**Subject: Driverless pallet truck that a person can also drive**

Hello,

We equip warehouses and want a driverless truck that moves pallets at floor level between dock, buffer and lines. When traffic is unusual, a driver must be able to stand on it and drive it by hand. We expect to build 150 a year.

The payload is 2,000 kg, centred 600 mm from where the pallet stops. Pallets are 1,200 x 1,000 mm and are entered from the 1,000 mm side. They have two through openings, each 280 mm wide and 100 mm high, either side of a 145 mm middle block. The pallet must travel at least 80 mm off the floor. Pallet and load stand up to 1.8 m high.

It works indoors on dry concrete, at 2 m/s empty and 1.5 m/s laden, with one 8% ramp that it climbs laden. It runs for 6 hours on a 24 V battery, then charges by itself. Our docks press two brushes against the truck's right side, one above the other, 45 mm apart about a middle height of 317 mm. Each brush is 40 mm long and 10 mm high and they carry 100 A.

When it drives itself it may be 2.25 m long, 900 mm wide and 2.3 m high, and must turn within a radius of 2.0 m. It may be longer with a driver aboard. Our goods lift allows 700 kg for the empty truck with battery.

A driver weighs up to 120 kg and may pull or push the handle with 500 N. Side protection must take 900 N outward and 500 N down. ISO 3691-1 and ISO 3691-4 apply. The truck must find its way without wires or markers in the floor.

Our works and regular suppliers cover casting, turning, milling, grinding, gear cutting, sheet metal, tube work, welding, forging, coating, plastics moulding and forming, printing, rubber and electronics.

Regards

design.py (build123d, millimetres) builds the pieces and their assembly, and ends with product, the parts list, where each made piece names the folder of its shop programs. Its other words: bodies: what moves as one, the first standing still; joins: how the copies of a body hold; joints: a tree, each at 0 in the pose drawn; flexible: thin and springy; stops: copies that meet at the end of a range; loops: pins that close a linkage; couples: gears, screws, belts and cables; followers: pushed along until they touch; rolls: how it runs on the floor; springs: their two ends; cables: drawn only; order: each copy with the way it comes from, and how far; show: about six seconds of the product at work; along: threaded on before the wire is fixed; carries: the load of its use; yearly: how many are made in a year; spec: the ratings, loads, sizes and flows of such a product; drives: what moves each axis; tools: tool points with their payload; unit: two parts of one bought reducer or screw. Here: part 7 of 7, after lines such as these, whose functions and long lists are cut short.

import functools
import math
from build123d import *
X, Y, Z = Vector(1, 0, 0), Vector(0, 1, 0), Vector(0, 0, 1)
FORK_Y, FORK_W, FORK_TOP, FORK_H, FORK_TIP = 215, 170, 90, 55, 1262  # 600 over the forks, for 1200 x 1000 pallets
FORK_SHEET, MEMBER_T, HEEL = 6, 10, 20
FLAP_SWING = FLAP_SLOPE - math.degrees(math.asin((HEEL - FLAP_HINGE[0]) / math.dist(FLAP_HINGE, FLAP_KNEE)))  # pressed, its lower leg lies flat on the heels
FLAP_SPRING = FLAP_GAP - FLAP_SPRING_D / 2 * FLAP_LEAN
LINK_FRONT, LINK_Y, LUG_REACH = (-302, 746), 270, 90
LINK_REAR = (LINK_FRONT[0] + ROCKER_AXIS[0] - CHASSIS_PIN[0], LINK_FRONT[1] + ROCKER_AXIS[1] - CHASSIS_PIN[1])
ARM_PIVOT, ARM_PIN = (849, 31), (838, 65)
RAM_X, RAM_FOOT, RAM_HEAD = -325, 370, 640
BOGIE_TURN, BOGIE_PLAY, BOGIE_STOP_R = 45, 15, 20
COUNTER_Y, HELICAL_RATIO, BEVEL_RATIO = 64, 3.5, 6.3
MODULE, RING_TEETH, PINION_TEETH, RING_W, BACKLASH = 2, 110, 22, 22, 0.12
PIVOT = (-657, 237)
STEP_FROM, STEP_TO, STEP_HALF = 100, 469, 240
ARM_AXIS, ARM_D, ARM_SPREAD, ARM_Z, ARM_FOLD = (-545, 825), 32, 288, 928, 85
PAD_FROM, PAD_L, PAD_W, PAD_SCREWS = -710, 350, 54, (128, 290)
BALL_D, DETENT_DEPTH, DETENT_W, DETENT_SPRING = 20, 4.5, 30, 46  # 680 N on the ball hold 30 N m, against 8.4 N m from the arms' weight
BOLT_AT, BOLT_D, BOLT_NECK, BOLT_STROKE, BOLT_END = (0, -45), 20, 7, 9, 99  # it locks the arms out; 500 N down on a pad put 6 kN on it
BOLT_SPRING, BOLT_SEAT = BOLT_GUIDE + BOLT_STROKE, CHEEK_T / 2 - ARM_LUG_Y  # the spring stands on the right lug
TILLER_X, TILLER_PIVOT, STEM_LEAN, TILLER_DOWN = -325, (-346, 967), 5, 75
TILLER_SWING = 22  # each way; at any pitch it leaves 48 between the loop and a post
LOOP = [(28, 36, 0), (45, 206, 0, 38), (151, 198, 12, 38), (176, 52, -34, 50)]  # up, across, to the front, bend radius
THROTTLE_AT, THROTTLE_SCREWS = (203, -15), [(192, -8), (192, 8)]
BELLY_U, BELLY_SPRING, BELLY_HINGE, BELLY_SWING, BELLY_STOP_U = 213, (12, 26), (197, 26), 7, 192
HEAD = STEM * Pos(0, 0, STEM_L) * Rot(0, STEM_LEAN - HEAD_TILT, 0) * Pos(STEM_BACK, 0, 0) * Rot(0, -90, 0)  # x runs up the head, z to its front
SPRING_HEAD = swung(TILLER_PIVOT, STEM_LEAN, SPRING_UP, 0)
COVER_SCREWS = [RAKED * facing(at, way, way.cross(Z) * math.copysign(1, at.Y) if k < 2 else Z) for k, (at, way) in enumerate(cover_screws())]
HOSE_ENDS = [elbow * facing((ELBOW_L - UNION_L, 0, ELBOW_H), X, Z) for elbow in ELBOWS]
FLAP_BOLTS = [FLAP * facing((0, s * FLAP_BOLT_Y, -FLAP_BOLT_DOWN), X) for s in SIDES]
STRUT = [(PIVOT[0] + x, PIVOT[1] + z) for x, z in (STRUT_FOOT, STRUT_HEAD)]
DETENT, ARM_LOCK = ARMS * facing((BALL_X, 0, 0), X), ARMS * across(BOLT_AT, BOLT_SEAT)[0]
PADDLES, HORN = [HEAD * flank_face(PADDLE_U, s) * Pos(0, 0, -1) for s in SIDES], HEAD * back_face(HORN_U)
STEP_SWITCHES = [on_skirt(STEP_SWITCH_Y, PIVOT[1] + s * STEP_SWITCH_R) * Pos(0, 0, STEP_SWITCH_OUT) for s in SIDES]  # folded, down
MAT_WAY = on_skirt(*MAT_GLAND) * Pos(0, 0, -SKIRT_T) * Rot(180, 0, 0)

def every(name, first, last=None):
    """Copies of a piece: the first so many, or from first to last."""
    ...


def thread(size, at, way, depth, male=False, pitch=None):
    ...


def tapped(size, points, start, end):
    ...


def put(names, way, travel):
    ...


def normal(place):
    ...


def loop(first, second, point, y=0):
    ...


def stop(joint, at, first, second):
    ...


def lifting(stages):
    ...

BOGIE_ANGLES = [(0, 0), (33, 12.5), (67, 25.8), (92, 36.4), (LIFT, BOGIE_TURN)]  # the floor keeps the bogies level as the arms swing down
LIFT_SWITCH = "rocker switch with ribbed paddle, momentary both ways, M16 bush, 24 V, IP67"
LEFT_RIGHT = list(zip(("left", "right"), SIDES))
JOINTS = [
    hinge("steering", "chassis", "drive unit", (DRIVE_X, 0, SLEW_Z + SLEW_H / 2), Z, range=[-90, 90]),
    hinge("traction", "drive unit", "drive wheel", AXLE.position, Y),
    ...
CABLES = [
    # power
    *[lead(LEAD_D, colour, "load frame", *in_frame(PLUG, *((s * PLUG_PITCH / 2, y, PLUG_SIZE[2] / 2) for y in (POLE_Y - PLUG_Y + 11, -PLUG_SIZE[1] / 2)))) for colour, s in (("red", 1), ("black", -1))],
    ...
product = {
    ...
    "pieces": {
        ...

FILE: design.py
        "Lift switch": {"bought": LIFT_SWITCH, "material": "PA6", "finish": "black plastic", "grams": 16, "threads": [thread(16, (0, 0, 0), -Z, 20, True, 1)]},
        "Lift paddle": {"bought": LIFT_SWITCH, "material": "PA6", "finish": "#55555a plastic", "grams": 8},
        "Horn button": {"bought": "push button 16 mm, momentary, raised, 1 NO, 22 deep", "material": "stainless steel 304", "finish": "black plastic", "grams": 15, "threads": [thread(16, (0, 0, 0), -Z, 22, True, 1)]},
        "Tiller module": {"bought": "CANopen I/O module 24 V 1 W, 10 switch and 2 analogue inputs, display output", "material": "PBT", "finish": "black plastic", "grams": 45},
        "Module screw": {"bought": "ISO4762 M3x8"},
        "Throttle body": {"bought": "Hall throttle, spring-centred, 15 degrees each way, 24 V", "material": "PBT", "finish": "black plastic", "grams": 30, "threads": tapped(3, THROTTLE_SCREWS, -2, -11)},
        "Throttle shaft": {"bought": "Hall throttle, spring-centred, 15 degrees each way, 24 V", "material": "steel", "finish": "steel", "grams": 55},
        "Throttle wing": {"folder": "throttle_wing", "material": "ASA", "finish": "#2f7fd8 plastic"},
        "Belly switch": {"bought": "plunger switch, spring return, 4 mm travel, 1 NO + 1 NC", "material": "PBT", "finish": "black plastic", "grams": 15},
        "Belly spring": {"folder": "belly_spring", "material": "spring steel", "finish": "zinc steel"},
        "Belly plunger": {"bought": "plunger switch, spring return, 4 mm travel, 1 NO + 1 NC", "material": "steel", "finish": "steel", "grams": 8},
        "Belly button": {"folder": "belly_button", "material": "ASA", "finish": "#2f7fd8 plastic"},
        "Belly pin": {"bought": "grooved pin ISO 8741 4 x 10", "material": "steel", "finish": "steel", "grams": 1},
        "Switch screw": {"bought": "ISO4762 M3x8"},
        "Throttle screw": {"bought": "ISO7380 M3x10"},
    },
    "bodies": {
        "chassis": ["Left side plate-1", "Right side plate-1", "Bulkhead-1"],
        "load frame": [*every("Link cheek", 5, 8), "Way bush-2", "Left box side-1", "Right box side-1", "Fork face-1", "Box front-1", *every("Cable gland", 3), "Box floor-1", *every("Outer member", 2), *every("Inner member", 2), *every("Fork top", 2), *every("Conduit", 2), *every("Tip nose", 2), *every("Heel", 4), *every("Lift bracket", 2), *every("Tip guard", 2), *every("Guard screw", 8), *every("Tip sensor", 2), *every("Tip screw", 8), "Battery-1", *every("Battery screw", 4), "Battery plug-1", *every("Plug screw", 2), "Sensor hub-1", *every("Hub screw", 2), "Box lid-1", *every("Lid tray", 2), *every("Lid screw", 4), *every("Hinge wall leaf", 2), *every("Wall leaf screw", 4), "Flap switch-1", *every("Flap switch screw", 2), *every("Flap spring", 2), *every("Rocker block", 2), *every("Rocker bush", 2), *every("Rocker screw", 4), *every("Link pin", 7, 8), "Link pin-10", *every("Pin shim", 3, 4), "Pin shim-6", *every("Link circlip", 7, 8), "Link circlip-10", *every("Pivot pin", 2), *every("Grease nipple", 4), *every("Pivot set screw", 4)],
        "left castor": ["Castor fork-1"],
        "right castor": ["Castor fork-2"],
        "left castor wheel": ["Castor wheel-1"],
        "right castor wheel": ["Castor wheel-2"],
        "drive unit": ["Gearbox case-1", "Ring gear-1", "Slewing inner ring-1", *every("Inner ring screw", 8)],
        "rotor": ["Gearbox input-1", "Traction rotor-1", "Brake disc-1", "Motor encoder ring-1"],
        "countershaft": ["Gearbox countershaft-1"],
        "drive wheel": ["Gearbox output-1", "Drive wheel centre-1", "Drive tyre-1", *every("Wheel screw", 5)],
        "pinion": ["Steering shaft-1", "Steering pinion-1", "Pinion washer-1", "Pinion screw-1"],
        "barrel": ["Cylinder barrel-1", "Hose elbow-2", "Hose end-2"],
        "ram": ["Cylinder ram-1"],
        "flap": ["Flap-1", *every("Hinge flap leaf", 2), *every("Flap leaf screw", 4), *every("Flap leaf nut", 4), *every("Flap bolt", 2), *every("Flap nut", 2), *every("Flap washer", 2), *every("Flap stop nut", 2)],
        "roller": ["Flap switch roller-1"],
        "rocker": ["Rocker shaft-1", *every("Bell crank", 4), *every("Thrust ring", 2), *every("Link pin", 4), *every("Link circlip", 4)],
        "left link": ["Upper link-1", "Link bush-3", "Link bush-5"],
        "right link": ["Upper link-2", "Link bush-4", "Link bush-6"],
        "left rod": [*every("Link bush", 7, 8), "Link bush-11", "Push rod-1", "Rod head-1", "Rod end-1", "Rod nut-1"],
        "right rod": [*every("Link bush", 9, 10), "Link bush-12", "Push rod-2", "Rod head-2", "Rod end-2", "Rod nut-2"],
        "left wheel arm": ["Link circlip-11", *every("Wheel arm", 2), "Arm bridge-1", *every("Arm boss", 2), *every("Arm bush", 2), "Arm pin-1", *every("Bogie stop", 2), *every("Bogie pin", 2), *every("Pin circlip", 2)],
        "right wheel arm": ["Link circlip-12", *every("Wheel arm", 3, 4), "Arm bridge-2", *every("Arm boss", 3, 4), *every("Arm bush", 3, 4), "Arm pin-2", *every("Bogie stop", 3, 4), *every("Bogie pin", 3, 4), *every("Pin circlip", 3, 4)],
        "left bogie": [*every("Bogie plate", 2), *every("Wheel axle", 2), *every("Axle pin", 4), *every("Wheel spacer", 2), *every("Axle spacer", 4), *every("Wheel bearing inner", 4)],
        "right bogie": [*every("Bogie plate", 3, 4), *every("Wheel axle", 3, 4), *every("Axle pin", 5, 8), *every("Wheel spacer", 3, 4), *every("Axle spacer", 5, 8), *every("Wheel bearing inner", 5, 8)],
        "load wheel 1": ["Load wheel-1", *every("Wheel bearing outer", 2)],
        "load wheel 2": ["Load wheel-2", *every("Wheel bearing outer", 3, 4)],
        "load wheel 3": ["Load wheel-3", *every("Wheel bearing outer", 5, 6)],
        "load wheel 4": ["Load wheel-4", *every("Wheel bearing outer", 7, 8)],
        "platform": [*every("Knuckle", 2), *every("Switch flag", 2), "Knuckle tie-1", "Tread-1", *every("Strut head lug", 2), "Switch mat-1", "Mat-1", "Platform shell-1", *every("Knuckle bush", 2), "Strut pin-2", "Small circlip-2"],
        "strut tube": ["Strut tube-1"],
        "strut rod": ["Strut rod-1"],
        "tiller base": ["Small circlip-3", *every("Tiller bearing inner", 2), "Bearing spacer-1", "Tiller spindle-1", "Swivel pin-1", "Brake switch-1", *every("Brake switch screw", 2), "Spindle circlip-1", "Tiller encoder ring-1", "Ring set screw-1", *every("Tiller ear", 2), *every("Stem stop", 2), "Upright stop-1", "Left base cover-1", "Right base cover-1", *every("Base screw", 2), "Tiller pin-1", "Pin circlip-5", "Spring foot pin-1", *every("Foot sleeve", 2)],
        "tiller": ["Small circlip-4", "Stem-1", "Stem boss-1", "Brake cam-1", *every("Stem bush", 2), "Spring head pin-1", *every("Head sleeve", 2), "Stem cap-1", "Grip plate-1", *every("Grip rib", 2), *every("Belly lug", 2), *every("Belly pin", 2), "Grip loop-1", "Head front-1", "Head back-1", *every("Head screw", 4), "Tiller display-1", "Mode switch-1", *every("Mode nut", 4), *every("Lift switch", 2), *every("Lift paddle", 2), "Horn button-1", "Tiller module-1", *every("Module screw", 2), "Throttle body-1", "Belly switch-1", "Belly spring-1", *every("Switch screw", 2), *every("Throttle screw", 2)],
        "side arms": ["Arm shaft-1", "Arm cam-1", "Cam pin-1", "Left arm-1", "Lock sector-1", "Right arm-1", *every("Arm cross pin", 2), *every("Arm pad", 2), *every("Pad screw", 8)],
        "ball": ["Detent ball-1"],
        "lock bolt": ["Lock bolt-1", "Lock spring guide-1", *every("Lock circlip", 2)],
        "spring tube": ["Tiller spring tube-1"],
        "spring rod": ["Tiller spring rod-1"],
        "throttle": ["Throttle shaft-1", *every("Throttle wing", 2)],
        "belly button": ["Belly button-1"],
        "belly plunger": ["Belly plunger-1"],
    },
    "joins": [
        *[["Left side plate-1", other, "weld"] for other in ["Bulkhead-1", "Carrier-1", "Skirt-1", "Head plate-1", "Bumper-1", "Left liner-1", "Roof-1", "Side tab-1", "Post tab-1"]],
        *[["Right side plate-1", other, "weld"] for other in ["Bulkhead-1", "Carrier-1", "Skirt-1", "Head plate-1", "Bumper-1", "Right liner-1", "Roof-1", "Side tab-2", "Post tab-2"]],
        *[["Bulkhead-1", other, "weld"] for other in every("Switch tab", 2)],
        *[["Carrier-1", other, "weld"] for other in ["Bulkhead-1", *every("Skirt stay", 2), *every("Rocker lug", 2), *every("Cylinder cheek", 2)]],
        *[["Skirt-1", other, "weld"] for other in [*every("Skirt stay", 2), *every("Hinge cheek", 2), "Scanner shelf-1", "Scanner conduit-1"]],
        ["Bumper-1", "Scanner shelf-1", "weld"],
        *[["Head plate-1", other, "weld"] for other in ["Bulkhead-1", *every("Top tab", 2), *every("Link cheek", 4), *every("Arm lug", 2), "Detent block-1", "Left liner-1", "Right liner-1"]],
        *[["Roof-1", other, "weld"] for other in ["Crossbeam-1", "Lidar wedge-1", "Hood mount-1", "Left liner-1", "Right liner-1"]],
        ["Hood mount-1", "Hood-1", "weld"],
        *[["Hinge floor-1", other, "weld"] for other in [*every("Hinge cheek", 2), "Hinge guard-1", *every("Strut foot lug", 2)]],
        *[["Up stop-1", other, "weld"] for other in every("Hinge cheek", 2)],
        ["Screen case-1", "Screen apron-1", "weld"],
        ["Platform shaft-1", "Shaft flag-1", "weld"],
        ["Left arm-1", "Lock sector-1", "weld"],
        *[["Knuckle-1", other, "weld"] for other in every("Switch flag", 2)],
        *[[f"Castor bracket-{k // 2 + 1}", other, "weld"] for k, other in enumerate(every("Castor gusset", 4))],
        *[["Box lid-1", other, "weld"] for other in every("Lid tray", 2)],
        *[["Fork face-1", other, "weld"] for other in ["Left box side-1", "Right box side-1", "Box floor-1", *every("Outer member", 2), *every("Inner member", 2), *every("Fork top", 2), *every("Heel", 4), *every("Link cheek", 5, 8)]],
        *[["Box front-1", other, "weld"] for other in ["Left box side-1", "Right box side-1", "Box floor-1", *every("Lift bracket", 2)]],
        *[["Box floor-1", other, "weld"] for other in ["Left box side-1", "Right box side-1", *every("Outer member", 2), *every("Inner member", 2)]],
        ["Fork top-1", "Outer member-1", "weld"], ["Fork top-2", "Outer member-2", "weld"],
        ["Fork top-1", "Inner member-1", "weld"], ["Fork top-2", "Inner member-2", "weld"],
        ["Fork top-1", "Tip nose-1", "weld"], ["Fork top-2", "Tip nose-2", "weld"],
        ["Fork top-1", "Conduit-1", "weld"], ["Fork top-2", "Conduit-2", "weld"],
        *[["Rocker shaft-1", other, "weld"] for other in every("Bell crank", 4)],
        ["Push rod-1", "Rod head-1", "weld"], ["Push rod-2", "Rod head-2", "weld"],
        ["Arm bridge-1", "Wheel arm-1", "weld"], ["Arm bridge-1", "Wheel arm-2", "weld"], ["Arm bridge-2", "Wheel arm-3", "weld"], ["Arm bridge-2", "Wheel arm-4", "weld"],
        *[[arm, boss, "weld"] for arm, boss in zip(every("Wheel arm", 4), every("Arm boss", 4))],
        *[["Tread-1", other, "weld"] for other in [*every("Knuckle", 2), *every("Strut head lug", 2)]],
        *[["Knuckle tie-1", other, "weld"] for other in every("Knuckle", 2)],
        *[["Tiller spindle-1", other, "weld"] for other in every("Tiller ear", 2)],
        *[["Upright stop-1", other, "weld"] for other in every("Tiller ear", 2)],
        *[["Stem-1", other, "weld"] for other in ["Stem boss-1", "Brake cam-1", "Stem cap-1"]],
        *[["Stem cap-1", other, "weld"] for other in ["Grip plate-1", *every("Grip rib", 2)]],
        *[["Grip plate-1", other, "weld"] for other in ["Grip loop-1", *every("Grip rib", 2), *every("Belly lug", 2)]],
        *[["Grip loop-1", other, "weld"] for other in every("Grip rib", 2)],
        ["Tread-1", "Switch mat-1", "glue"], ["Switch mat-1", "Mat-1", "glue"],
        ["Bumper-1", "Safety edge-1", "glue"],
        ["Touchscreen-1", "Screen glass-1", "glue"],  # bought bonded
        *[["Touchscreen-1", other, "glue"] for other in every("Screen washer", 4)],
        *[["Top box-1", other, "glue"] for other in every("Top lid washer", 4)],
        *[["Platform shell-1", other, "glue"] for other in every("Knuckle", 2)],
        ["Head front-1", "Tiller display-1", "glue"],
        *[["Throttle shaft-1", other, "glue"] for other in every("Throttle wing", 2)],
        *[["Traction rotor-1", other, "press"] for other in ["Gearbox input-1", "Brake disc-1", "Motor encoder ring-1"]],
        ["Rocker block-1", "Rocker bush-1", "press"], ["Rocker block-2", "Rocker bush-2", "press"],
        ["Rocker lug-1", "Link bush-1", "press"], ["Rocker lug-2", "Link bush-2", "press"],
        ["Upper link-1", "Link bush-3", "press"], ["Upper link-2", "Link bush-4", "press"],
        ["Upper link-1", "Link bush-5", "press"], ["Upper link-2", "Link bush-6", "press"],
        ["Rod head-1", "Link bush-7", "press"], ["Rod head-1", "Link bush-8", "press"], ["Rod head-2", "Link bush-9", "press"], ["Rod head-2", "Link bush-10", "press"],
        ["Rod end-1", "Link bush-11", "press"], ["Rod end-2", "Link bush-12", "press"],
        *[[boss, bush, "press"] for boss, bush in zip(every("Arm boss", 4), every("Arm bush", 4))],
        ["Wheel arm-1", "Arm bush-1", "press"], ["Wheel arm-2", "Arm bush-2", "press"], ["Wheel arm-3", "Arm bush-3", "press"], ["Wheel arm-4", "Arm bush-4", "press"],
        ["Wheel arm-1", "Bogie stop-1", "press"], ["Wheel arm-2", "Bogie stop-2", "press"], ["Wheel arm-3", "Bogie stop-3", "press"], ["Wheel arm-4", "Bogie stop-4", "press"],
        ["Load wheel-1", "Wheel bearing outer-1", "press"], ["Load wheel-1", "Wheel bearing outer-2", "press"], ["Load wheel-2", "Wheel bearing outer-3", "press"], ["Load wheel-2", "Wheel bearing outer-4", "press"], ["Load wheel-3", "Wheel bearing outer-5", "press"], ["Load wheel-3", "Wheel bearing outer-6", "press"], ["Load wheel-4", "Wheel bearing outer-7", "press"], ["Load wheel-4", "Wheel bearing outer-8", "press"],
        *[[f"Wheel axle-{k // 2 + 1}", pin, "press"] for k, pin in enumerate(every("Axle pin", 8))],
        *[[f"Bogie plate-{k // 4 * 2 + k % 2 + 1}", pin, "press"] for k, pin in enumerate(every("Axle pin", 8))],
        ["Knuckle-1", "Knuckle bush-1", "press"], ["Knuckle-2", "Knuckle bush-2", "press"],
        ["Hinge cheek-1", "Down stop-1", "press"], ["Hinge cheek-2", "Down stop-2", "press"],
        ["Arm lug-1", "Arm shaft bush-1", "press"], ["Arm lug-2", "Arm shaft bush-2", "press"],
        *[["Arm lug-1", other, "press"] for other in every("Cam stop", 2)],
        *[["Arm shaft-1", other, "press"] for other in ["Cam pin-1", *every("Arm cross pin", 2)]],
        *[["Tiller housing-1", other, "press"] for other in [*every("Tiller bearing outer", 2), *every("Swivel stop", 2)]],
        ["Tiller spindle-1", "Swivel pin-1", "press"],
        ["Tiller ear-1", "Stem stop-1", "press"], ["Tiller ear-2", "Stem stop-2", "press"],
        *[["Stem boss-1", other, "press"] for other in every("Stem bush", 2)],
        *[["Top box-1", other, "press"] for other in every("Clinch nut", 4)],
        ["Belly lug-1", "Belly pin-1", "press"], ["Belly lug-2", "Belly pin-2", "press"],
        ["Carrier-1", "Way bush-1", "press"],  # the cable bushes hold by ribs, drawn plain
        ["Box floor-1", "Way bush-2", "press"],
        ["Skirt stay-1", "Stay grommet-1", "press"],
        ["Roof-1", "Lidar grommet-1", "press"],
        ["Equipment plate-1", "Camera grommet-1", "press"],
        ["Left side plate-1", "Screen grommet-1", "press"],
    ],
    "order": [
        # chassis weldment
        {"put": ["Bulkhead-1"]},
        put(every("Switch tab", 2), -X, 60),
        put(["Carrier-1"], -X, 400),
        put(every("Rocker lug", 2), -Z, 300),
        put(every("Cylinder cheek", 2), Z, 80),
        put(["Head plate-1"], -X, 300),
        put(every("Link cheek", 4), -X, 250),
        put(every("Arm lug", 2), -X, 200),
        put(["Detent block-1"], -Z, 80),
        put(every("Top tab", 2), -Z, 100),
        put(["Left side plate-1"], Y, 60),
        put(["Right side plate-1"], -Y, 60),
        put(every("Side tab", 2), -X, 60),
        put(every("Post tab", 2), -X, 60),
        put(every("Skirt stay", 2), -X, 120),
        put(["Skirt-1"], -X, 150),
        put(every("Hinge cheek", 2), -X, 120),
        put(["Hinge floor-1"], -X, 120),
        put(every("Strut foot lug", 2), Z, 60),
        put(["Hinge guard-1"], -X, 60),
        put(["Up stop-1"], -X, 100),
        put(["Bumper-1"], -X, 500),
        put(["Scanner conduit-1"], -Z, 40),
        put(["Scanner shelf-1"], -Z, 40),
        put(["Left liner-1"], -Y, 80),
        put(["Right liner-1"], Y, 80),
        put(["Crossbeam-1"], -X, 150),
        put(["Roof-1"], Z, 40),
        put(["Lidar wedge-1"], Z, 100),
        put(["Hood mount-1"], -X, 60),
        put(["Hood-1"], -X, 80),
        {"put": ["Link bush-1"], "path": [[0, -30, 0], [60, 0, 0]]},
        {"put": ["Link bush-2"], "path": [[0, 30, 0], [60, 0, 0]]},
        put(["Down stop-1"], Y, 50), put(["Down stop-2"], -Y, 50),
        put(["Safety edge-1"], -X, 500),
        put(["Way bush-1"], Z, 25),
        put(["Stay grommet-1"], -Y, 25),
        put(["Mat gland-1"], normal(MAT_WAY), 20),
        put(every("Platform switch", 2), -normal(STEP_SWITCHES[0]), 50),
        put(every("Switch nut", 5, 6), -normal(STEP_SWITCHES[0]), 30),
        put(["Arm shaft bush-1"], Y, 30), put(["Arm shaft bush-2"], -Y, 30),
        # drive and steering
        {"group": "drive unit", "steps": [
            {"put": ["Gearbox case-1", "Gearbox input-1", "Gearbox countershaft-1", "Gearbox output-1"]},
            put(["Drive wheel centre-1", "Drive tyre-1"], -Y, 120),
            put(every("Wheel screw", 5), -Y, 40),
            put(["Ring gear-1"], Z, 100),
            put(["Slewing outer ring-1", "Slewing inner ring-1"], Z, 60),
            put(every("Inner ring screw", 8), Z, 60),
        ]}, put(["@drive unit"], -Z, 350),
        put(every("Outer ring screw", 8), Z, 50),
        put(["Proximity switch-1"], Z, 80),
        {"put": ["Proximity switch-2"], "path": [[0, -40, 0], [0, 0, -40], [-400, 0, 0]]},
        {"put": ["Proximity switch-3"], "path": [[0, 40, 0], [-400, 0, 0]]},
        put(["Arm switch-1"], -Y, 70),
        put(["Switch nut-1"], Z, 20),
        {"put": ["Switch nut-2"], "path": [[0, -55, 0], [0, 0, -40], [-400, 0, 0]]},
        {"put": ["Switch nut-3"], "path": [[0, 55, 0], [-400, 0, 0]]},
        {"put": ["Switch nut-4"], "path": [[0, 50, 0], [-100, 0, 0]]},
        {"group": "electrics", "steps": [
            {"put": ["Controller panel-1"]},
            put(["Traction controller-1"], -X, 30),
            put(["Steering drive-1"], -X, 30),
            put(["Main fuse-1"], -X, 30),
            put(["Contactor-1"], -X, 30),
            put(["Charging contactor-1"], -X, 30),
            put(every("Electrics screw", 12), -X, 30),
        ]}, put(["@electrics"], -X, 400),
        put(every("Panel screw", 4), -X, 25),
        put(["Safety controller-1"], -X, 30),
        put(["Branch fuses-1"], -X, 30),
        {"put": ["Pump fuse-1"], "path": [[-110, 0, 0], [0, 0, -70], [-300, 0, 0]]},
        put(["Slope sensor-1"], -X, 30),
        put(every("Electrics screw", 13, 20), -X, 25),
        put(["Lead clamp-1"], -Z, 40),
        put(["Clamp screw-1"], -Z, 45),
        put(["Cable clip-1"], -Z, 20),
        put(["Clip screw-1"], -Z, 20),
        put(every("Standoff", 4), -X, 20),
        put(["Interface board-1"], -X, 20),
        put(every("Board screw", 4), -X, 15),
        {"group": "steering motor", "steps": [
            {"put": ["Steering motor-1", "Steering shaft-1"]},
            put(["Steering pinion-1"], -Z, 40),
            put(["Pinion washer-1"], -Z, 20),
            put(["Pinion screw-1"], -Z, 30),
        ]}, {"put": ["@steering motor"], "path": [[0, 0, 90], [-300, 0, 0]]},
        {"put": every("Steering screw", 4), "path": [[0, 0, 240], [-300, 0, 0]]},
        {"group": "left castor", "steps": [
            {"put": ["Castor bracket-1"]},
            put(every("Castor gusset", 2), Z, 110),
            put(["Castor plate-1", "Castor fork-1", "Castor wheel-1"], -Z, 40),
            put(every("Castor screw", 4), -Z, 25),
        ]}, put(["@left castor"], -Z, 300),
        {"group": "right castor", "steps": [
            {"put": ["Castor bracket-2"]},
            put(every("Castor gusset", 3, 4), Z, 110),
            put(["Castor plate-2", "Castor fork-2", "Castor wheel-2"], -Z, 40),
            put(every("Castor screw", 5, 8), -Z, 25),
        ]}, put(["@right castor"], -Z, 300),
        put(every("Side washer", 2), Y, 10), put(every("Side washer", 3, 4), -Y, 10),
        put(every("Side bolt", 2), Y, 35), put(every("Side bolt", 3, 4), -Y, 35),
        # load frame
        {"group": "load frame", "steps": [
            {"put": ["Fork face-1"]},
            put(every("Fork top", 2), X, 40),
            put(every("Outer member", 2), -Z, 250),
            put(every("Inner member", 2), -Z, 250),
            put(every("Conduit", 2), -Z, 80),
            put(every("Tip nose", 2), X, 30),
            put(every("Heel", 4), X, 50),
            put(["Box floor-1"], -X, 40),
            put(every("Link cheek", 5, 8), -X, 40),
            put(["Box front-1"], -X, 40),
            put(every("Lift bracket", 2), -X, 40),
            put(["Left box side-1"], Y, 40),
            put(["Right box side-1"], -Y, 40),
            {"group": "rocker", "steps": [
                {"put": ["Rocker shaft-1"]},
                put(["Bell crank-2"], Y, 120),
                put(["Bell crank-1"], Y, 120),
                put(["Bell crank-3"], -Y, 120),
                put(["Bell crank-4"], -Y, 120),
                put(["Thrust ring-1"], Y, 60), put(["Thrust ring-2"], -Y, 60),
                {"group": "left block", "steps": [
                    {"put": ["Rocker block-1"]},
                    put(["Rocker bush-1"], Y, 50),
                ]}, put(["@left block"], Y, 60),
                {"group": "right block", "steps": [
                    {"put": ["Rocker block-2"]},
                    put(["Rocker bush-2"], -Y, 50),
                ]}, put(["@right block"], -Y, 60),
            ]}, {"put": ["@rocker"], "path": [[-30, 0, 0], [0, 0, -250]]},
            put(every("Rocker screw", 4), X, 40),
            {"group": "wheel arm 1", "steps": [
                {"put": ["Arm bridge-1"]},
                put(["Wheel arm-1"], Y, 30), put(["Wheel arm-2"], -Y, 30),
                put(["Arm boss-1"], Y, 20), put(["Arm boss-2"], -Y, 20),
                put(["Arm bush-1"], Y, 30), put(["Arm bush-2"], -Y, 30),
                {"group": "rod 1", "steps": [
                    {"put": ["Push rod-1"]},
                    put(["Rod head-1"], X, 40),
                    put(["Link bush-7"], Y, 30), put(["Link bush-8"], -Y, 30),
                    {"group": "rod end 1", "steps": [
                        {"put": ["Rod end-1"]},
                        put(["Rod nut-1"], (1, 0, -0.0021), 50),
                        put(["Link bush-11"], Y, 30),
                    ]}, put(["@rod end 1"], (-1, 0, 0.0021), 50),
                ]}, put(["@rod 1"], (-1, 0, 0.0021), 60),
                put(["Arm pin-1"], Y, 140),
                put(["Link circlip-11"], -Y, 12),
                {"group": "bogie plate 1", "steps": [
                    {"put": ["Bogie plate-1"]},
                    put(["Bogie pin-1"], -Y, 30),
                ]}, {"put": ["@bogie plate 1"], "path": [[0, -22, 0], [150, 0, 0]]},
                {"group": "bogie plate 2", "steps": [
                    {"put": ["Bogie plate-2"]},
                    put(["Bogie pin-2"], Y, 30),
                ]}, {"put": ["@bogie plate 2"], "path": [[0, 22, 0], [150, 0, 0]]},
                put(["Pin circlip-1"], Y, 12), put(["Pin circlip-2"], -Y, 12),
                {"group": "wheel 1", "steps": [
                    {"put": ["Load wheel-1"]},
                    put(["Wheel bearing inner-1", "Wheel bearing outer-1"], Y, 30),
                    put(["Wheel spacer-1"], -Y, 70),
                    put(["Wheel bearing inner-2", "Wheel bearing outer-2"], -Y, 30),
                    put(["Axle spacer-1"], Y, 10), put(["Axle spacer-2"], -Y, 10),
                ]}, put(["@wheel 1"], X, 120),
                {"group": "wheel 2", "steps": [
                    {"put": ["Load wheel-2"]},
                    put(["Wheel bearing inner-3", "Wheel bearing outer-3"], Y, 30),
                    put(["Wheel spacer-2"], -Y, 70),
                    put(["Wheel bearing inner-4", "Wheel bearing outer-4"], -Y, 30),
                    put(["Axle spacer-3"], Y, 10), put(["Axle spacer-4"], -Y, 10),
                ]}, put(["@wheel 2"], -Z, 100),
                put(every("Wheel axle", 2), Y, 120),
                put(every("Axle pin", 4), Z, 60),
                put(["Bogie stop-1"], Y, 30), put(["Bogie stop-2"], -Y, 30),
            ]}, put(["@wheel arm 1"], -Z, 150),
            put(["Pivot pin-1"], Y, 180),
            put(["Grease nipple-1"], Y, 15), put(["Grease nipple-2"], -Y, 15),
            put(every("Pivot set screw", 2), -Z, 30),
            put(["Link pin-3"], -Y, 56),
            put(["Link circlip-3"], Y, 12),
            {"group": "wheel arm 2", "steps": [
                {"put": ["Arm bridge-2"]},
                put(["Wheel arm-3"], Y, 30), put(["Wheel arm-4"], -Y, 30),
                put(["Arm boss-3"], Y, 20), put(["Arm boss-4"], -Y, 20),
                put(["Arm bush-3"], Y, 30), put(["Arm bush-4"], -Y, 30),
                {"group": "rod 2", "steps": [
                    {"put": ["Push rod-2"]},
                    put(["Rod head-2"], X, 40),
                    put(["Link bush-9"], Y, 30), put(["Link bush-10"], -Y, 30),
                    {"group": "rod end 2", "steps": [
                        {"put": ["Rod end-2"]},
                        put(["Rod nut-2"], (1, 0, -0.0021), 50),
                        put(["Link bush-12"], Y, 30),
                    ]}, put(["@rod end 2"], (-1, 0, 0.0021), 50),
                ]}, put(["@rod 2"], (-1, 0, 0.0021), 60),
                put(["Arm pin-2"], Y, 140),
                put(["Link circlip-12"], -Y, 12),
                {"group": "bogie plate 3", "steps": [
                    {"put": ["Bogie plate-3"]},
                    put(["Bogie pin-3"], -Y, 30),
                ]}, {"put": ["@bogie plate 3"], "path": [[0, -22, 0], [150, 0, 0]]},
                {"group": "bogie plate 4", "steps": [
                    {"put": ["Bogie plate-4"]},
                    put(["Bogie pin-4"], Y, 30),
                ]}, {"put": ["@bogie plate 4"], "path": [[0, 22, 0], [150, 0, 0]]},
                put(["Pin circlip-3"], Y, 12), put(["Pin circlip-4"], -Y, 12),
                {"group": "wheel 3", "steps": [
                    {"put": ["Load wheel-3"]},
                    put(["Wheel bearing inner-5", "Wheel bearing outer-5"], Y, 30),
                    put(["Wheel spacer-3"], -Y, 70),
                    put(["Wheel bearing inner-6", "Wheel bearing outer-6"], -Y, 30),
                    put(["Axle spacer-5"], Y, 10), put(["Axle spacer-6"], -Y, 10),
                ]}, put(["@wheel 3"], X, 120),
                {"group": "wheel 4", "steps": [
                    {"put": ["Load wheel-4"]},
                    put(["Wheel bearing inner-7", "Wheel bearing outer-7"], Y, 30),
                    put(["Wheel spacer-4"], -Y, 70),
                    put(["Wheel bearing inner-8", "Wheel bearing outer-8"], -Y, 30),
                    put(["Axle spacer-7"], Y, 10), put(["Axle spacer-8"], -Y, 10),
                ]}, put(["@wheel 4"], -Z, 100),
                put(every("Wheel axle", 3, 4), Y, 120),
                put(every("Axle pin", 5, 8), Z, 60),
                put(["Bogie stop-3"], Y, 30), put(["Bogie stop-4"], -Y, 30),
            ]}, put(["@wheel arm 2"], -Z, 150),
            put(["Pivot pin-2"], -Y, 180),
            put(["Grease nipple-3"], Y, 15), put(["Grease nipple-4"], -Y, 15),
            put(every("Pivot set screw", 3, 4), -Z, 30),
            put(["Link pin-4"], Y, 56),
            put(["Link circlip-4"], -Y, 12),
            put(every("Tip sensor", 2), -Z, 80),
            put(every("Tip screw", 8), Z, 25),
            put(every("Tip guard", 2), X, 160),
            put(["Guard screw-1", "Guard screw-3", "Guard screw-5", "Guard screw-7"], Y, 25), put(["Guard screw-2", "Guard screw-4", "Guard screw-6", "Guard screw-8"], -Y, 25),
            put(every("Cable gland", 3), -X, 20),
            put(["Way bush-2"], Z, 25),
            put(["Flap switch-1", "Flap switch roller-1"], X, 30),
            put(every("Flap switch screw", 2), X, 35),
            {"group": "flap", "steps": [
                {"put": ["Flap-1"]},
                put(["Hinge wall leaf-1", "Hinge flap leaf-1"], X, 30),
                put(["Hinge wall leaf-2", "Hinge flap leaf-2"], X, 30),
                put(every("Flap leaf screw", 4), normal(FLAP_BOLTS[0]), 20),
                put(every("Flap leaf nut", 4), -normal(FLAP_BOLTS[0]), 20),
                put(every("Flap bolt", 2), normal(FLAP_BOLTS[0]), 55),
                put(every("Flap nut", 2), -normal(FLAP_BOLTS[0]), 50),
                put(every("Flap spring", 2), -normal(FLAP_BOLTS[0]), 55),
            ]}, put(["@flap"], X, 60),
            put(every("Wall leaf screw", 4), X, 20),
            put(every("Flap washer", 2), -normal(FLAP_BOLTS[0]), 25),
            put(every("Flap stop nut", 2), -normal(FLAP_BOLTS[0]), 25),
        ]}, put(["@load frame"], X, 200),
        {"put": ["Link pin-1"], "path": [[0, -54, 0], [-40, 0, 0], [0, 0, -250]]},
        {"put": ["Link pin-2"], "path": [[0, 54, 0], [-40, 0, 0], [0, 0, -250]]},
        {"put": ["Link circlip-1"], "path": [[0, 8, 0], [-40, 0, 0], [0, 0, -250]]},
        {"put": ["Link circlip-2"], "path": [[0, -8, 0], [-40, 0, 0], [0, 0, -250]]},
        {"group": "left link", "steps": [
            {"put": ["Upper link-1"]},
            put(["Link bush-3", "Link bush-5"], Y, 30),
        ]}, {"put": ["@left link"], "path": [[-185, 0, 60], [-400, 0, 0]]},
        {"group": "right link", "steps": [
            {"put": ["Upper link-2"]},
            put(["Link bush-4", "Link bush-6"], -Y, 30),
        ]}, {"put": ["@right link"], "path": [[-185, 0, 60], [-400, 0, 0]]},
        {"put": ["Link pin-5"], "path": [[0, -56, 0], [-400, 0, 0]]},
        {"put": ["Link pin-6"], "path": [[0, 56, 0], [-400, 0, 0]]},
        {"put": ["Link pin-7"], "path": [[0, -56, 0], [0, 0, 300]]},
        {"put": ["Link pin-8"], "path": [[0, 56, 0], [0, 0, 300]]},
        {"put": ["Pin shim-1"], "path": [[0, 12, 0], [-400, 0, 0]]},
        {"put": ["Pin shim-2"], "path": [[0, -12, 0], [-400, 0, 0]]},
        {"put": ["Pin shim-3"], "path": [[0, 12, 0], [0, 0, 300]]},
        {"put": ["Pin shim-4"], "path": [[0, -12, 0], [0, 0, 300]]},
        {"put": ["Link circlip-5"], "path": [[0, 12, 0], [-400, 0, 0]]},
        {"put": ["Link circlip-6"], "path": [[0, -12, 0], [-400, 0, 0]]},
        {"put": ["Link circlip-7"], "path": [[0, 12, 0], [0, 0, 300]]},
        {"put": ["Link circlip-8"], "path": [[0, -12, 0], [0, 0, 300]]},
        # hydraulics
        put(["Cylinder barrel-1", "Cylinder ram-1"], -X, 400),
        {"put": every("Link pin", 9, 10), "path": [[0, 56, 0], [-400, 0, 0]]},
        {"put": every("Pin shim", 5, 6), "path": [[0, -10, 0], [-400, 0, 0]]},
        {"put": every("Link circlip", 9, 10), "path": [[0, -10, 0], [-400, 0, 0]]},
        put(["Hose elbow-2"], Y, 20),
        put(["Hose end-2"], normal(HOSE_ENDS[1]), 20),
        {"group": "traction motor", "steps": [
            {"put": ["Traction stator-1", "Traction rotor-1"]},
            put(["Brake body-1", "Brake disc-1"], Z, 90),
            put(every("Brake screw", 3), Z, 70),
            put(["Motor encoder ring-1"], Z, 25),
            put(["Encoder reader-1", "Safe encoder-1"], Z, 25),
            put([*every("Reader screw", 2), *every("Reader screw", 5, 6)], Z, 30),
        ]}, {"put": ["@traction motor"], "path": [[0, 0, 70], [-300, 0, 0]]},
        {"put": every("Motor screw", 4), "path": [[0, 0, 320], [-300, 0, 0]]},
        {"group": "power pack", "steps": [
            {"put": ["Pump block-1", "Pump motor-1", "Oil tank-1"]},
            put(every("Pump screw", 2), Z, 30), put(every("Pump screw", 3, 4), -Z, 30),
        ]}, {"put": ["@power pack"], "path": [[0, -3, 0], [-300, 0, 0]]},
        put(every("Pack screw", 2), Y, 35),
        put(["Hose elbow-1"], -X, 20),
        put(["Hose end-1"], normal(HOSE_ENDS[0]), 20),
        # side arms
        put(["Arm cam-1"], -X, 80),
        put(["Arm shaft-1"], Y, 260),
        put(["Cam pin-1"], (0.6756, 0, 0.7373), 50),
        put(every("Cam stop", 2), Y, 130),
        {"put": ["Detent ball-1"], "path": [[82, 0, 0], [0, 0, -100], [-300, 0, 0]]},
        {"put": ["Detent spring-1"], "path": [[62, 0, 0], [0, 0, -100], [-300, 0, 0]]},
        {"put": ["Screw plug-1"], "path": [[16, 0, 0], [0, 0, -100], [-300, 0, 0]]},
        # deck and tiller
        {"group": "tiller housing", "steps": [
            {"put": ["Tiller housing-1"]},
            put(["Tiller bearing outer-1", "Tiller bearing inner-1"], -Z, 30),
            put(["Bearing spacer-1"], Z, 60),
            put(["Tiller bearing outer-2", "Tiller bearing inner-2"], Z, 30),
            put(every("Swivel stop", 2), -Z, 60),
        ]}, put(["@tiller housing"], Z, 60),
        {"put": every("Housing screw", 4), "path": [[0, 0, 90], [-400, 0, 0]]},
        put(["Deck-1"], Z, 200),
        put(every("Cover sleeve", 5, 6), Z, 10),
        put(every("Deck screw", 2), Z, 20),
        put(["Deck stop-1", "Deck stop head-1"], Z, 60),
        put(["Key switch-2", "Key-2"], Z, 60),
        {"group": "tiller", "steps": [
            {"put": ["Tiller spindle-1"]},
            put(every("Tiller ear", 2), Z, 40),
            put(["Upright stop-1"], Z, 30),
            put(["Swivel pin-1"], Z, 110),
            put(["Brake switch-1"], Z, 110),
            put(every("Brake switch screw", 2), Z, 110),
            put(["Stem stop-1"], Y, 30), put(["Stem stop-2"], -Y, 30),
            {"group": "stem", "steps": [
                {"put": ["Stem-1"]},
                put(["Stem boss-1"], Y, 80),
                put(["Brake cam-1"], (-0.6, 0, -0.8), 30),
                put(["Stem cap-1"], (-0.3827, 0, 0.9239), 20),
                put(["Grip plate-1"], (-0.3827, 0, 0.9239), 40),
                put(every("Grip rib", 2), (0.9239, 0, 0.3827), 60),
                put(every("Belly lug", 2), (-0.9239, 0, -0.3827), 40),
                put(["Grip loop-1"], (0.9239, 0, 0.3827), 80),
                put(["Stem bush-1"], Y, 30), put(["Stem bush-2"], -Y, 30),
                {"put": ["Head sleeve-1"], "path": [[3.14, 0, -35.86], [0, -15.5, 0], [-100, 0, 0]]},
                {"put": ["Head sleeve-2"], "path": [[3.14, 0, -35.86], [0, 15.5, 0], [-100, 0, 0]]},
                {"put": ["Tiller spring tube-1", "Tiller spring rod-1"], "path": [[3.14, 0, -35.86], [-100, 0, 0]]},
                put(["Spring head pin-1"], Y, 80),
                put(["Small circlip-4"], -Y, 12),
                put(["Throttle body-1", "Throttle shaft-1"], (-0.3827, 0, 0.9239), 60),
                put(["Belly switch-1", "Belly plunger-1"], (-0.9239, 0, -0.3827), 40),
                put(every("Switch screw", 2), (-0.9239, 0, -0.3827), 20),
                put(every("Throttle screw", 2), (-0.9239, 0, -0.3827), 20),
                put(["Belly spring-1"], (-0.9239, 0, -0.3827), 40),
                put(["Tiller module-1"], (0.9239, 0, 0.3827), 60),
                put(every("Module screw", 2), (0.9239, 0, 0.3827), 50),
                {"group": "head back", "steps": [
                    {"put": ["Head back-1"]},
                    *[step for k, place in enumerate(PADDLES, 1) for step in (put([f"Lift switch-{k}", f"Lift paddle-{k}"], normal(place), 30), put([f"Mode nut-{k + 2}"], -normal(place), 20))],
                    put(["Horn button-1"], normal(HORN), 30),
                    put(["Mode nut-2"], -normal(HORN), 25),
                ]}, put(["@head back"], (0.9239, 0, 0.3827), 70),
                {"group": "head front", "steps": [
                    {"put": ["Head front-1"]},
                    put(["Tiller display-1"], (-0.9843, 0, -0.1768), 30),
                    put(["Mode switch-1"], (-0.9843, 0, -0.1768), 40),
                    put(["Mode nut-1"], (0.9843, 0, 0.1768), 25),
                ]}, put(["@head front"], (-0.9239, 0, -0.3827), 70),
                put(every("Head screw", 4), (-0.9239, 0, -0.3827), 50),
                put(["Belly button-1"], (-0.9239, 0, -0.3827), 50),
                put(["Belly pin-1"], Y, 15), put(["Belly pin-2"], -Y, 15),
                {"put": ["Throttle wing-1"], "path": [[0, 26, 0], [-30.61, 0, 73.91]]},
                {"put": ["Throttle wing-2"], "path": [[0, -26, 0], [-30.61, 0, 73.91]]},
            ]}, put(["@stem"], (-0.0872, 0, 0.9962), 100),
            put(["Tiller pin-1"], Y, 100),
            put(["Pin circlip-5"], -Y, 12),
            put(every("Foot sleeve", 2), -X, 100),
            put(["Spring foot pin-1"], Y, 100),
            put(["Small circlip-3"], -Y, 12),
            put(["Left base cover-1"], Y, 60),
            put(["Right base cover-1"], -Y, 60),
            put(["Base screw-1"], Y, 25), put(["Base screw-2"], -Y, 25),
        ]}, put(["@tiller"], Z, 120),
        {"put": ["Spindle circlip-1"], "path": [[0, 0, -80], [-400, 0, 0]]},
        {"put": ["Tiller encoder ring-1"], "path": [[0, 0, -24], [-60, 0, 0], [0, 0, -30], [-300, 0, 0]]},
        {"put": ["Ring set screw-1"], "path": [[0, 35, 0], [0, 0, -70], [-400, 0, 0]]},
        {"put": ["Tiller angle sensor-1"], "path": [[0, 0, -70], [-400, 0, 0]]},
        {"put": every("Reader screw", 3, 4), "path": [[0, 0, -80], [-400, 0, 0]]},
        # gantry
        {"group": "top box", "steps": [
            {"put": ["Top box-1"]},
            put(["Clinch nut-1", "Clinch nut-3"], Z, 10), put(["Clinch nut-2", "Clinch nut-4"], -Z, 10),
            put(["Top lid washer-1", "Top lid washer-3"], -Z, 10), put(["Top lid washer-2", "Top lid washer-4"], Z, 10),
        ]}, put(["@top box"], X, 100),
        put(["Equipment plate-1"], X, 150),
        put(every("Top box screw", 6), X, 20),
        put(["Camera grommet-1"], X, 30),
        put(["Lidar grommet-1"], Z, 30),
        put(every("Pallet camera", 2), -Z, 30),
        put(every("Camera screw", 8), Z, 20),
        put(["Navigation computer-1"], X, 120),
        put(["Network switch-1"], X, 120),
        put(["DC converter-1"], X, 120),
        put(["Radio-1"], X, 120),
        put(["Distribution block-1"], X, 120),
        put(every("Unit screw", 12), X, 15),
        put(["Antenna-1"], Z, 30),
        put(["Antenna nut-1"], -Z, 20),
        {"group": "top box lid", "steps": [
            {"put": ["Top box lid-1"]},
            put(["Lid lock-1"], X, 30),
            put(["Lid lock nut-1"], -X, 25),
            put(["Lid lock plug-1"], -X, 60),
            put(["Lid key-1"], X, 25),
        ]}, put(["@top box lid"], X, 50),
        put(["Top lid screw-1", "Top lid screw-3"], -Z, 15), put(["Top lid screw-2", "Top lid screw-4"], Z, 15),
        put(["Lidar-1", "Lidar cap-1"], (-0.1908, 0, 0.9816), 40),
        {"put": every("Lidar screw", 3), "path": [[21.37, 0, -109.94], [0, 150, 0], [-300, 0, 0]]},
        put(["Obstacle camera-1"], (-0.7431, 0, -0.6691), 250),
        put(every("Hood screw", 4), (-0.6691, 0, 0.7431), 20),
        {"group": "screen case", "steps": [
            {"put": ["Screen case-1"]},
            put(["Screen apron-1"], Y, 30),
        ]}, put(["@screen case"], Y, 40),
        put(every("Case screw", 4), Y, 20),
        put(["Screen grommet-1"], Y, 30),
        {"group": "screen", "steps": [
            {"put": ["Touchscreen-1", "Screen glass-1"]},
            put(every("Screen washer", 2), X, 10), put(every("Screen washer", 3, 4), -X, 10),
        ]}, put(["@screen"], Y, 60),
        put(every("Screen screw", 2), X, 20), put(every("Screen screw", 3, 4), -X, 20),
        put(["Turn lamp-1"], Y, 20), put(["Turn lamp-2"], -Y, 20),
        put(every("Lamp screw", 2), Y, 20), put(every("Lamp screw", 3, 4), -Y, 20),
        put(["Speaker-1"], Y, 20),
        put(every("Speaker screw", 4), Y, 20),
        put(["Docking sensor-1"], -Y, 20),
        put(every("Docking screw", 2), -Y, 20),
        put(["Stop button-1", "Stop button head-1"], Y, 50),
        put(["Stop button-2", "Stop button head-2"], -Y, 50),
        put(["Reset button-1", "Reset cap-1"], Y, 50),
        put(["Key switch-1", "Key-1"], Y, 50),
        {"group": "charging block", "steps": [
            {"put": ["Charging block-1"]},
            put(every("Contact strip", 2), -Y, 20),
            put(every("Strip sleeve", 2), Y, 35),
            put(every("Strip screw", 2), -Y, 50),
            put(every("Strip lug", 2), Y, 20),
            put(every("Strip nut", 2), Y, 25),
        ]}, put(["@charging block"], -Y, 40),
        put(every("Block sleeve", 2), -Y, 40),
        put(every("Block screw", 2), -Y, 40),
        {"put": ["Low scanner-1", "Low scanner window-1"], "path": [[0, 0, 1], [-34, 0, 0], [0, 230, 0], [0, 0, 400]]},
        put(every("Scanner screw", 4), -Z, 20),
        # battery, covers, arms and platform
        {"put": ["Sensor hub-1"], "path": [[0, 0, 200], [0, -200, 0], [0, 0, 500]]},
        put(every("Hub screw", 2), Z, 700),
        put(["Battery-1"], Z, 700),
        put(every("Battery screw", 4), Z, 700),
        put(["Battery plug-1"], Z, 250),
        put(every("Plug screw", 2), Z, 250),

        {"group": "box lid", "steps": [
            {"put": ["Box lid-1"]},
            put(every("Lid tray", 2), -Z, 40),
        ]}, {"put": ["@box lid"], "path": [[10, 0, 0], [0, 0, 60]]},
        put(every("Lid screw", 2), Z, 20), put(every("Lid screw", 3, 4), X, 20),
        {"group": "lock spring", "steps": [
            {"put": ["Lock spring guide-1"]},
            put(["Lock spring-1"], -Y, 30),
        ]}, put(["@lock spring"], -Z, 50),
        put(["Lock bolt-1"], Y, 180),
        put(["Lock circlip-1"], -Y, 12), put(["Lock circlip-2"], -Z, 40),
        put(["Front cover-1"], (-0.9781, 0, 0.2079), 150),
        put(["Cover sleeve-1"], (-0.0262, 0.9996, 0.0056), 10), put(["Cover sleeve-2"], (-0.0262, -0.9996, 0.0056), 10), put(every("Cover sleeve", 3, 4), (-0.9781, 0, 0.2079), 10),
        *[put([f"Cover washer-{k}"], normal(place), 10) for k, place in enumerate(COVER_SCREWS[:2], 1)],
        put(["Cover screw-1"], (-0.0262, 0.9996, 0.0056), 20), put(["Cover screw-2"], (-0.0262, -0.9996, 0.0056), 20), put(every("Cover screw", 3, 4), (-0.9781, 0, 0.2079), 20),
        {"group": "left arm", "steps": [
            {"put": ["Left arm-1"]},
            put(["Lock sector-1"], -Y, 20),
        ]}, put(["@left arm"], Y, 80),
        put(["Right arm-1"], -Y, 80),
        put(every("Arm cross pin", 2), Z, 40),
        put(["Arm cowl-1"], -X, 120),
        put(["Cowl screw-1"], Y, 50), put(["Cowl screw-2"], -Y, 50),
        put(every("Arm pad", 2), -X, 340),
        put([*every("Pad screw", 2), *every("Pad screw", 7, 8)], Y, 30), put(every("Pad screw", 3, 6), -Y, 30),
        {"group": "platform", "steps": [
            {"put": ["Tread-1"]},
            put(every("Knuckle", 2), -X, 60),
            put(every("Switch flag", 2), -Y, 20),
            put(every("Strut head lug", 2), -X, 40),
            put(["Knuckle tie-1"], -X, 30),
            put(["Knuckle bush-1"], Y, 25), put(["Knuckle bush-2"], -Y, 25),
            put(["Strut tube-1", "Strut rod-1"], -Z, 40),
            put(["Strut pin-2"], Y, 35),
            put(["Small circlip-2"], -Y, 12),
            put(["Switch mat-1"], X, 20),
            put(["Mat-1"], X, 20),
            put(["Platform shell-1"], -X, 60),
        ]}, put(["@platform"], -X, 200),
        {"group": "platform shaft", "steps": [
            {"put": ["Platform shaft-1"]},
            put(["Shaft flag-1"], Y, 20),
        ]}, put(["@platform shaft"], Y, 340),
        put(["Flag screw-1"], Y, 25),
        {"put": ["Strut pin-1"], "path": [[0, 30, 0], [0, 0, 50], [-100, 0, 0]]},
        {"put": ["Small circlip-1"], "path": [[0, -8, 0], [0, 0, 52], [-100, 0, 0]]},
    ],
    "joints": JOINTS,
    "loops": [
        loop("ram", "load frame", (RAM_X, RAM_HEAD)),
        *[loop(f"{side} link", "load frame", LINK_REAR, s * LINK_Y) for side, s in LEFT_RIGHT],
        *[loop(f"{side} rod", f"{side} wheel arm", ARM_PIN, s * FORK_Y) for side, s in LEFT_RIGHT],
        loop("strut tube", "platform", STRUT[1]),
        loop("spring tube", "tiller", SPRING_HEAD),
    ],
    "couples": [
        {"follows": "steering pinion", "drive": "steering", "ratio": -RING_TEETH / PINION_TEETH, "between": ["Steering pinion-1", "Ring gear-1"]},
        {"follows": "countershaft", "drive": "traction", "ratio": BEVEL_RATIO, "between": ["Gearbox countershaft-1", "Gearbox output-1"], "unit": True},
        {"follows": "traction rotor", "drive": "countershaft", "ratio": -HELICAL_RATIO, "between": ["Gearbox input-1", "Gearbox countershaft-1"], "unit": True},
    ],
    "followers": [{"joint": "detent", "between": ["Detent ball-1", "Arm cam-1"], "toward": -1}, {"joint": "flap switch", "between": ["Flap switch roller-1", "Flap-1"], "toward": -1},
                  {"joint": "belly switch", "between": ["Belly plunger-1", "Belly button-1"], "toward": 1}],
    "stops": [
        stop("pallet flap", 0, "Flap washer-1", "Fork face-1"), stop("pallet flap", FLAP_SWING, "Flap-1", "Heel-1"),
        *[stop(f"{side} bogie", at, f"Bogie plate-{2 * k + 1}", f"Bogie stop-{2 * k + 1}") for k, (side, _) in enumerate(LEFT_RIGHT) for at in (-BOGIE_TURN - BOGIE_PLAY, BOGIE_PLAY)],
        stop("platform", 0, "Knuckle-1", "Up stop-1"), stop("platform", 90, "Knuckle-1", "Down stop-1"),
        stop("side arms", 0, "Arm cam-1", "Cam stop-1"), stop("side arms", ARM_FOLD, "Arm cam-1", "Cam stop-2"),
        stop("arm lock", 0, "Lock circlip-1", "Arm lug-2"), stop("arm lock", BOLT_STROKE, "Lock spring guide-1", "Arm lug-2"),
        stop("tiller swivel", -TILLER_SWING, "Swivel pin-1", "Swivel stop-1"), stop("tiller swivel", TILLER_SWING, "Swivel pin-1", "Swivel stop-2"),
        stop("tiller pitch", 0, "Stem-1", "Upright stop-1"), stop("tiller pitch", TILLER_DOWN, "Stem-1", "Stem stop-1"),
        stop("belly button", 0, "Belly button-1", "Belly lug-1"), stop("belly button", BELLY_SWING, "Belly button-1", "Head back-1"),
    ],
    "springs": [*[{"copy": f"Flap spring-{k}", "from": ["load frame", list((bolt * Pos(0, 0, -FLAP_SPRING)).position)], "to": ["flap", list(bolt.position)]} for k, bolt in enumerate(FLAP_BOLTS, 1)],
                {"copy": "Detent spring-1", **{end: [body, list((DETENT * Pos(0, 0, 8 + z)).position)] for end, body, z in (("from", "ball", 0), ("to", "chassis", DETENT_SPRING))}},
                {"copy": "Lock spring-1", "from": ["chassis", list(ARM_LOCK.position)], "to": ["lock bolt", list((ARM_LOCK * Pos(0, 0, BOLT_SPRING)).position)]},
                {"copy": "Belly spring-1", **{end: [body, list((HEAD * Pos(BELLY_U, 0, w)).position)] for end, body, w in zip(("from", "to"), ("tiller", "belly button"), BELLY_SPRING)}}],
    "drives": [
        {"joint": "traction", "by": ["Traction stator-1", "Traction rotor-1"], "rated": 116, "peak": 330, "speed": 996, "brake": True, "with": "steering"},  # 5.55 N m x 22 x 0.95
        {"joint": "steering", "by": ["Steering motor-1", "Steering shaft-1"], "rated": 220, "peak": 400, "speed": 60},  # 46 N m x 5 x 0.96
        {"joint": "lift", "by": ["Cylinder barrel-1", "Cylinder ram-1"], "rated": 29500, "peak": 35000, "speed": 42, "brake": True},
    ],
    "tools": [{"on": "Fork top-1", "at": [HEEL + 600, 0, FORK_TOP], "payload_kg": 2000}],
    "rolls": {"along": [1, 0, 0], "driven_by": "traction", "wheels": [["traction", "Drive tyre-1"], *[[f"load wheel {k}", f"Load wheel-{k}"] for k in (1, 2, 3, 4)],
                                                                       ["left castor wheel", "Castor wheel-1"], ["right castor wheel", "Castor wheel-2"]]},
    "carries": [{"on": ["Fork top-1", "Fork top-2"], "newtons": 19620}],
    "cables": CABLES,
    "show": [
        {"move": {"traction": 300}, "seconds": 1.2},
        {"move": {"pallet flap": FLAP_SWING}, "seconds": 0.3},
        *lifting(BOGIE_ANGLES[1:]),
        {"move": {"traction": 0}, "seconds": 1.2},
        {"move": {"steering": 70, "tiller swivel": 19, "tiller pitch": 45, "platform": 90}, "seconds": 1.2},
        {"move": {"steering": 0, "tiller swivel": 0, "tiller pitch": 0, "platform": 0, "arm lock": BOLT_STROKE}, "seconds": 1},
        {"move": {"side arms": ARM_FOLD}, "seconds": 0.6},
        {"move": {"side arms": 0}, "seconds": 0.6},
        {"move": {"arm lock": 0}, "seconds": 0.1},
        *lifting(BOGIE_ANGLES[-2::-1]),
        {"move": {"pallet flap": 0}, "seconds": 0.2},
    ],
    "spec": {"grams": 630000, "size": [None, 825, 2090], "volts": 24, "run_hours": 6,  # 2035 long without the side arms
             "loads": [{"on": "Grip loop-1", "newtons": 500, "way": [-1, 0, 0], "at": list((HEAD * Pos(*LOOP[3][:3])).position)},  # a rider holds on
                       {"on": "Grip loop-1", "newtons": 500, "way": [1, 0, 0], "at": list((HEAD * Pos(*LOOP[3][:3])).position)},  # he braces himself
                       {"on": "Left arm-1", "newtons": 900, "way": [0, 1, 0], "at": [PIVOT[0] - (STEP_FROM + STEP_TO) / 2, ARM_SPREAD, ARM_Z]},  # ISO 3691-1 side guard
                       {"on": "Right arm-1", "newtons": 500, "way": [0, 0, -1], "at": [PAD_FROM - PAD_L / 2, -ARM_SPREAD, ARM_Z]}]},  # he leans on a pad
}
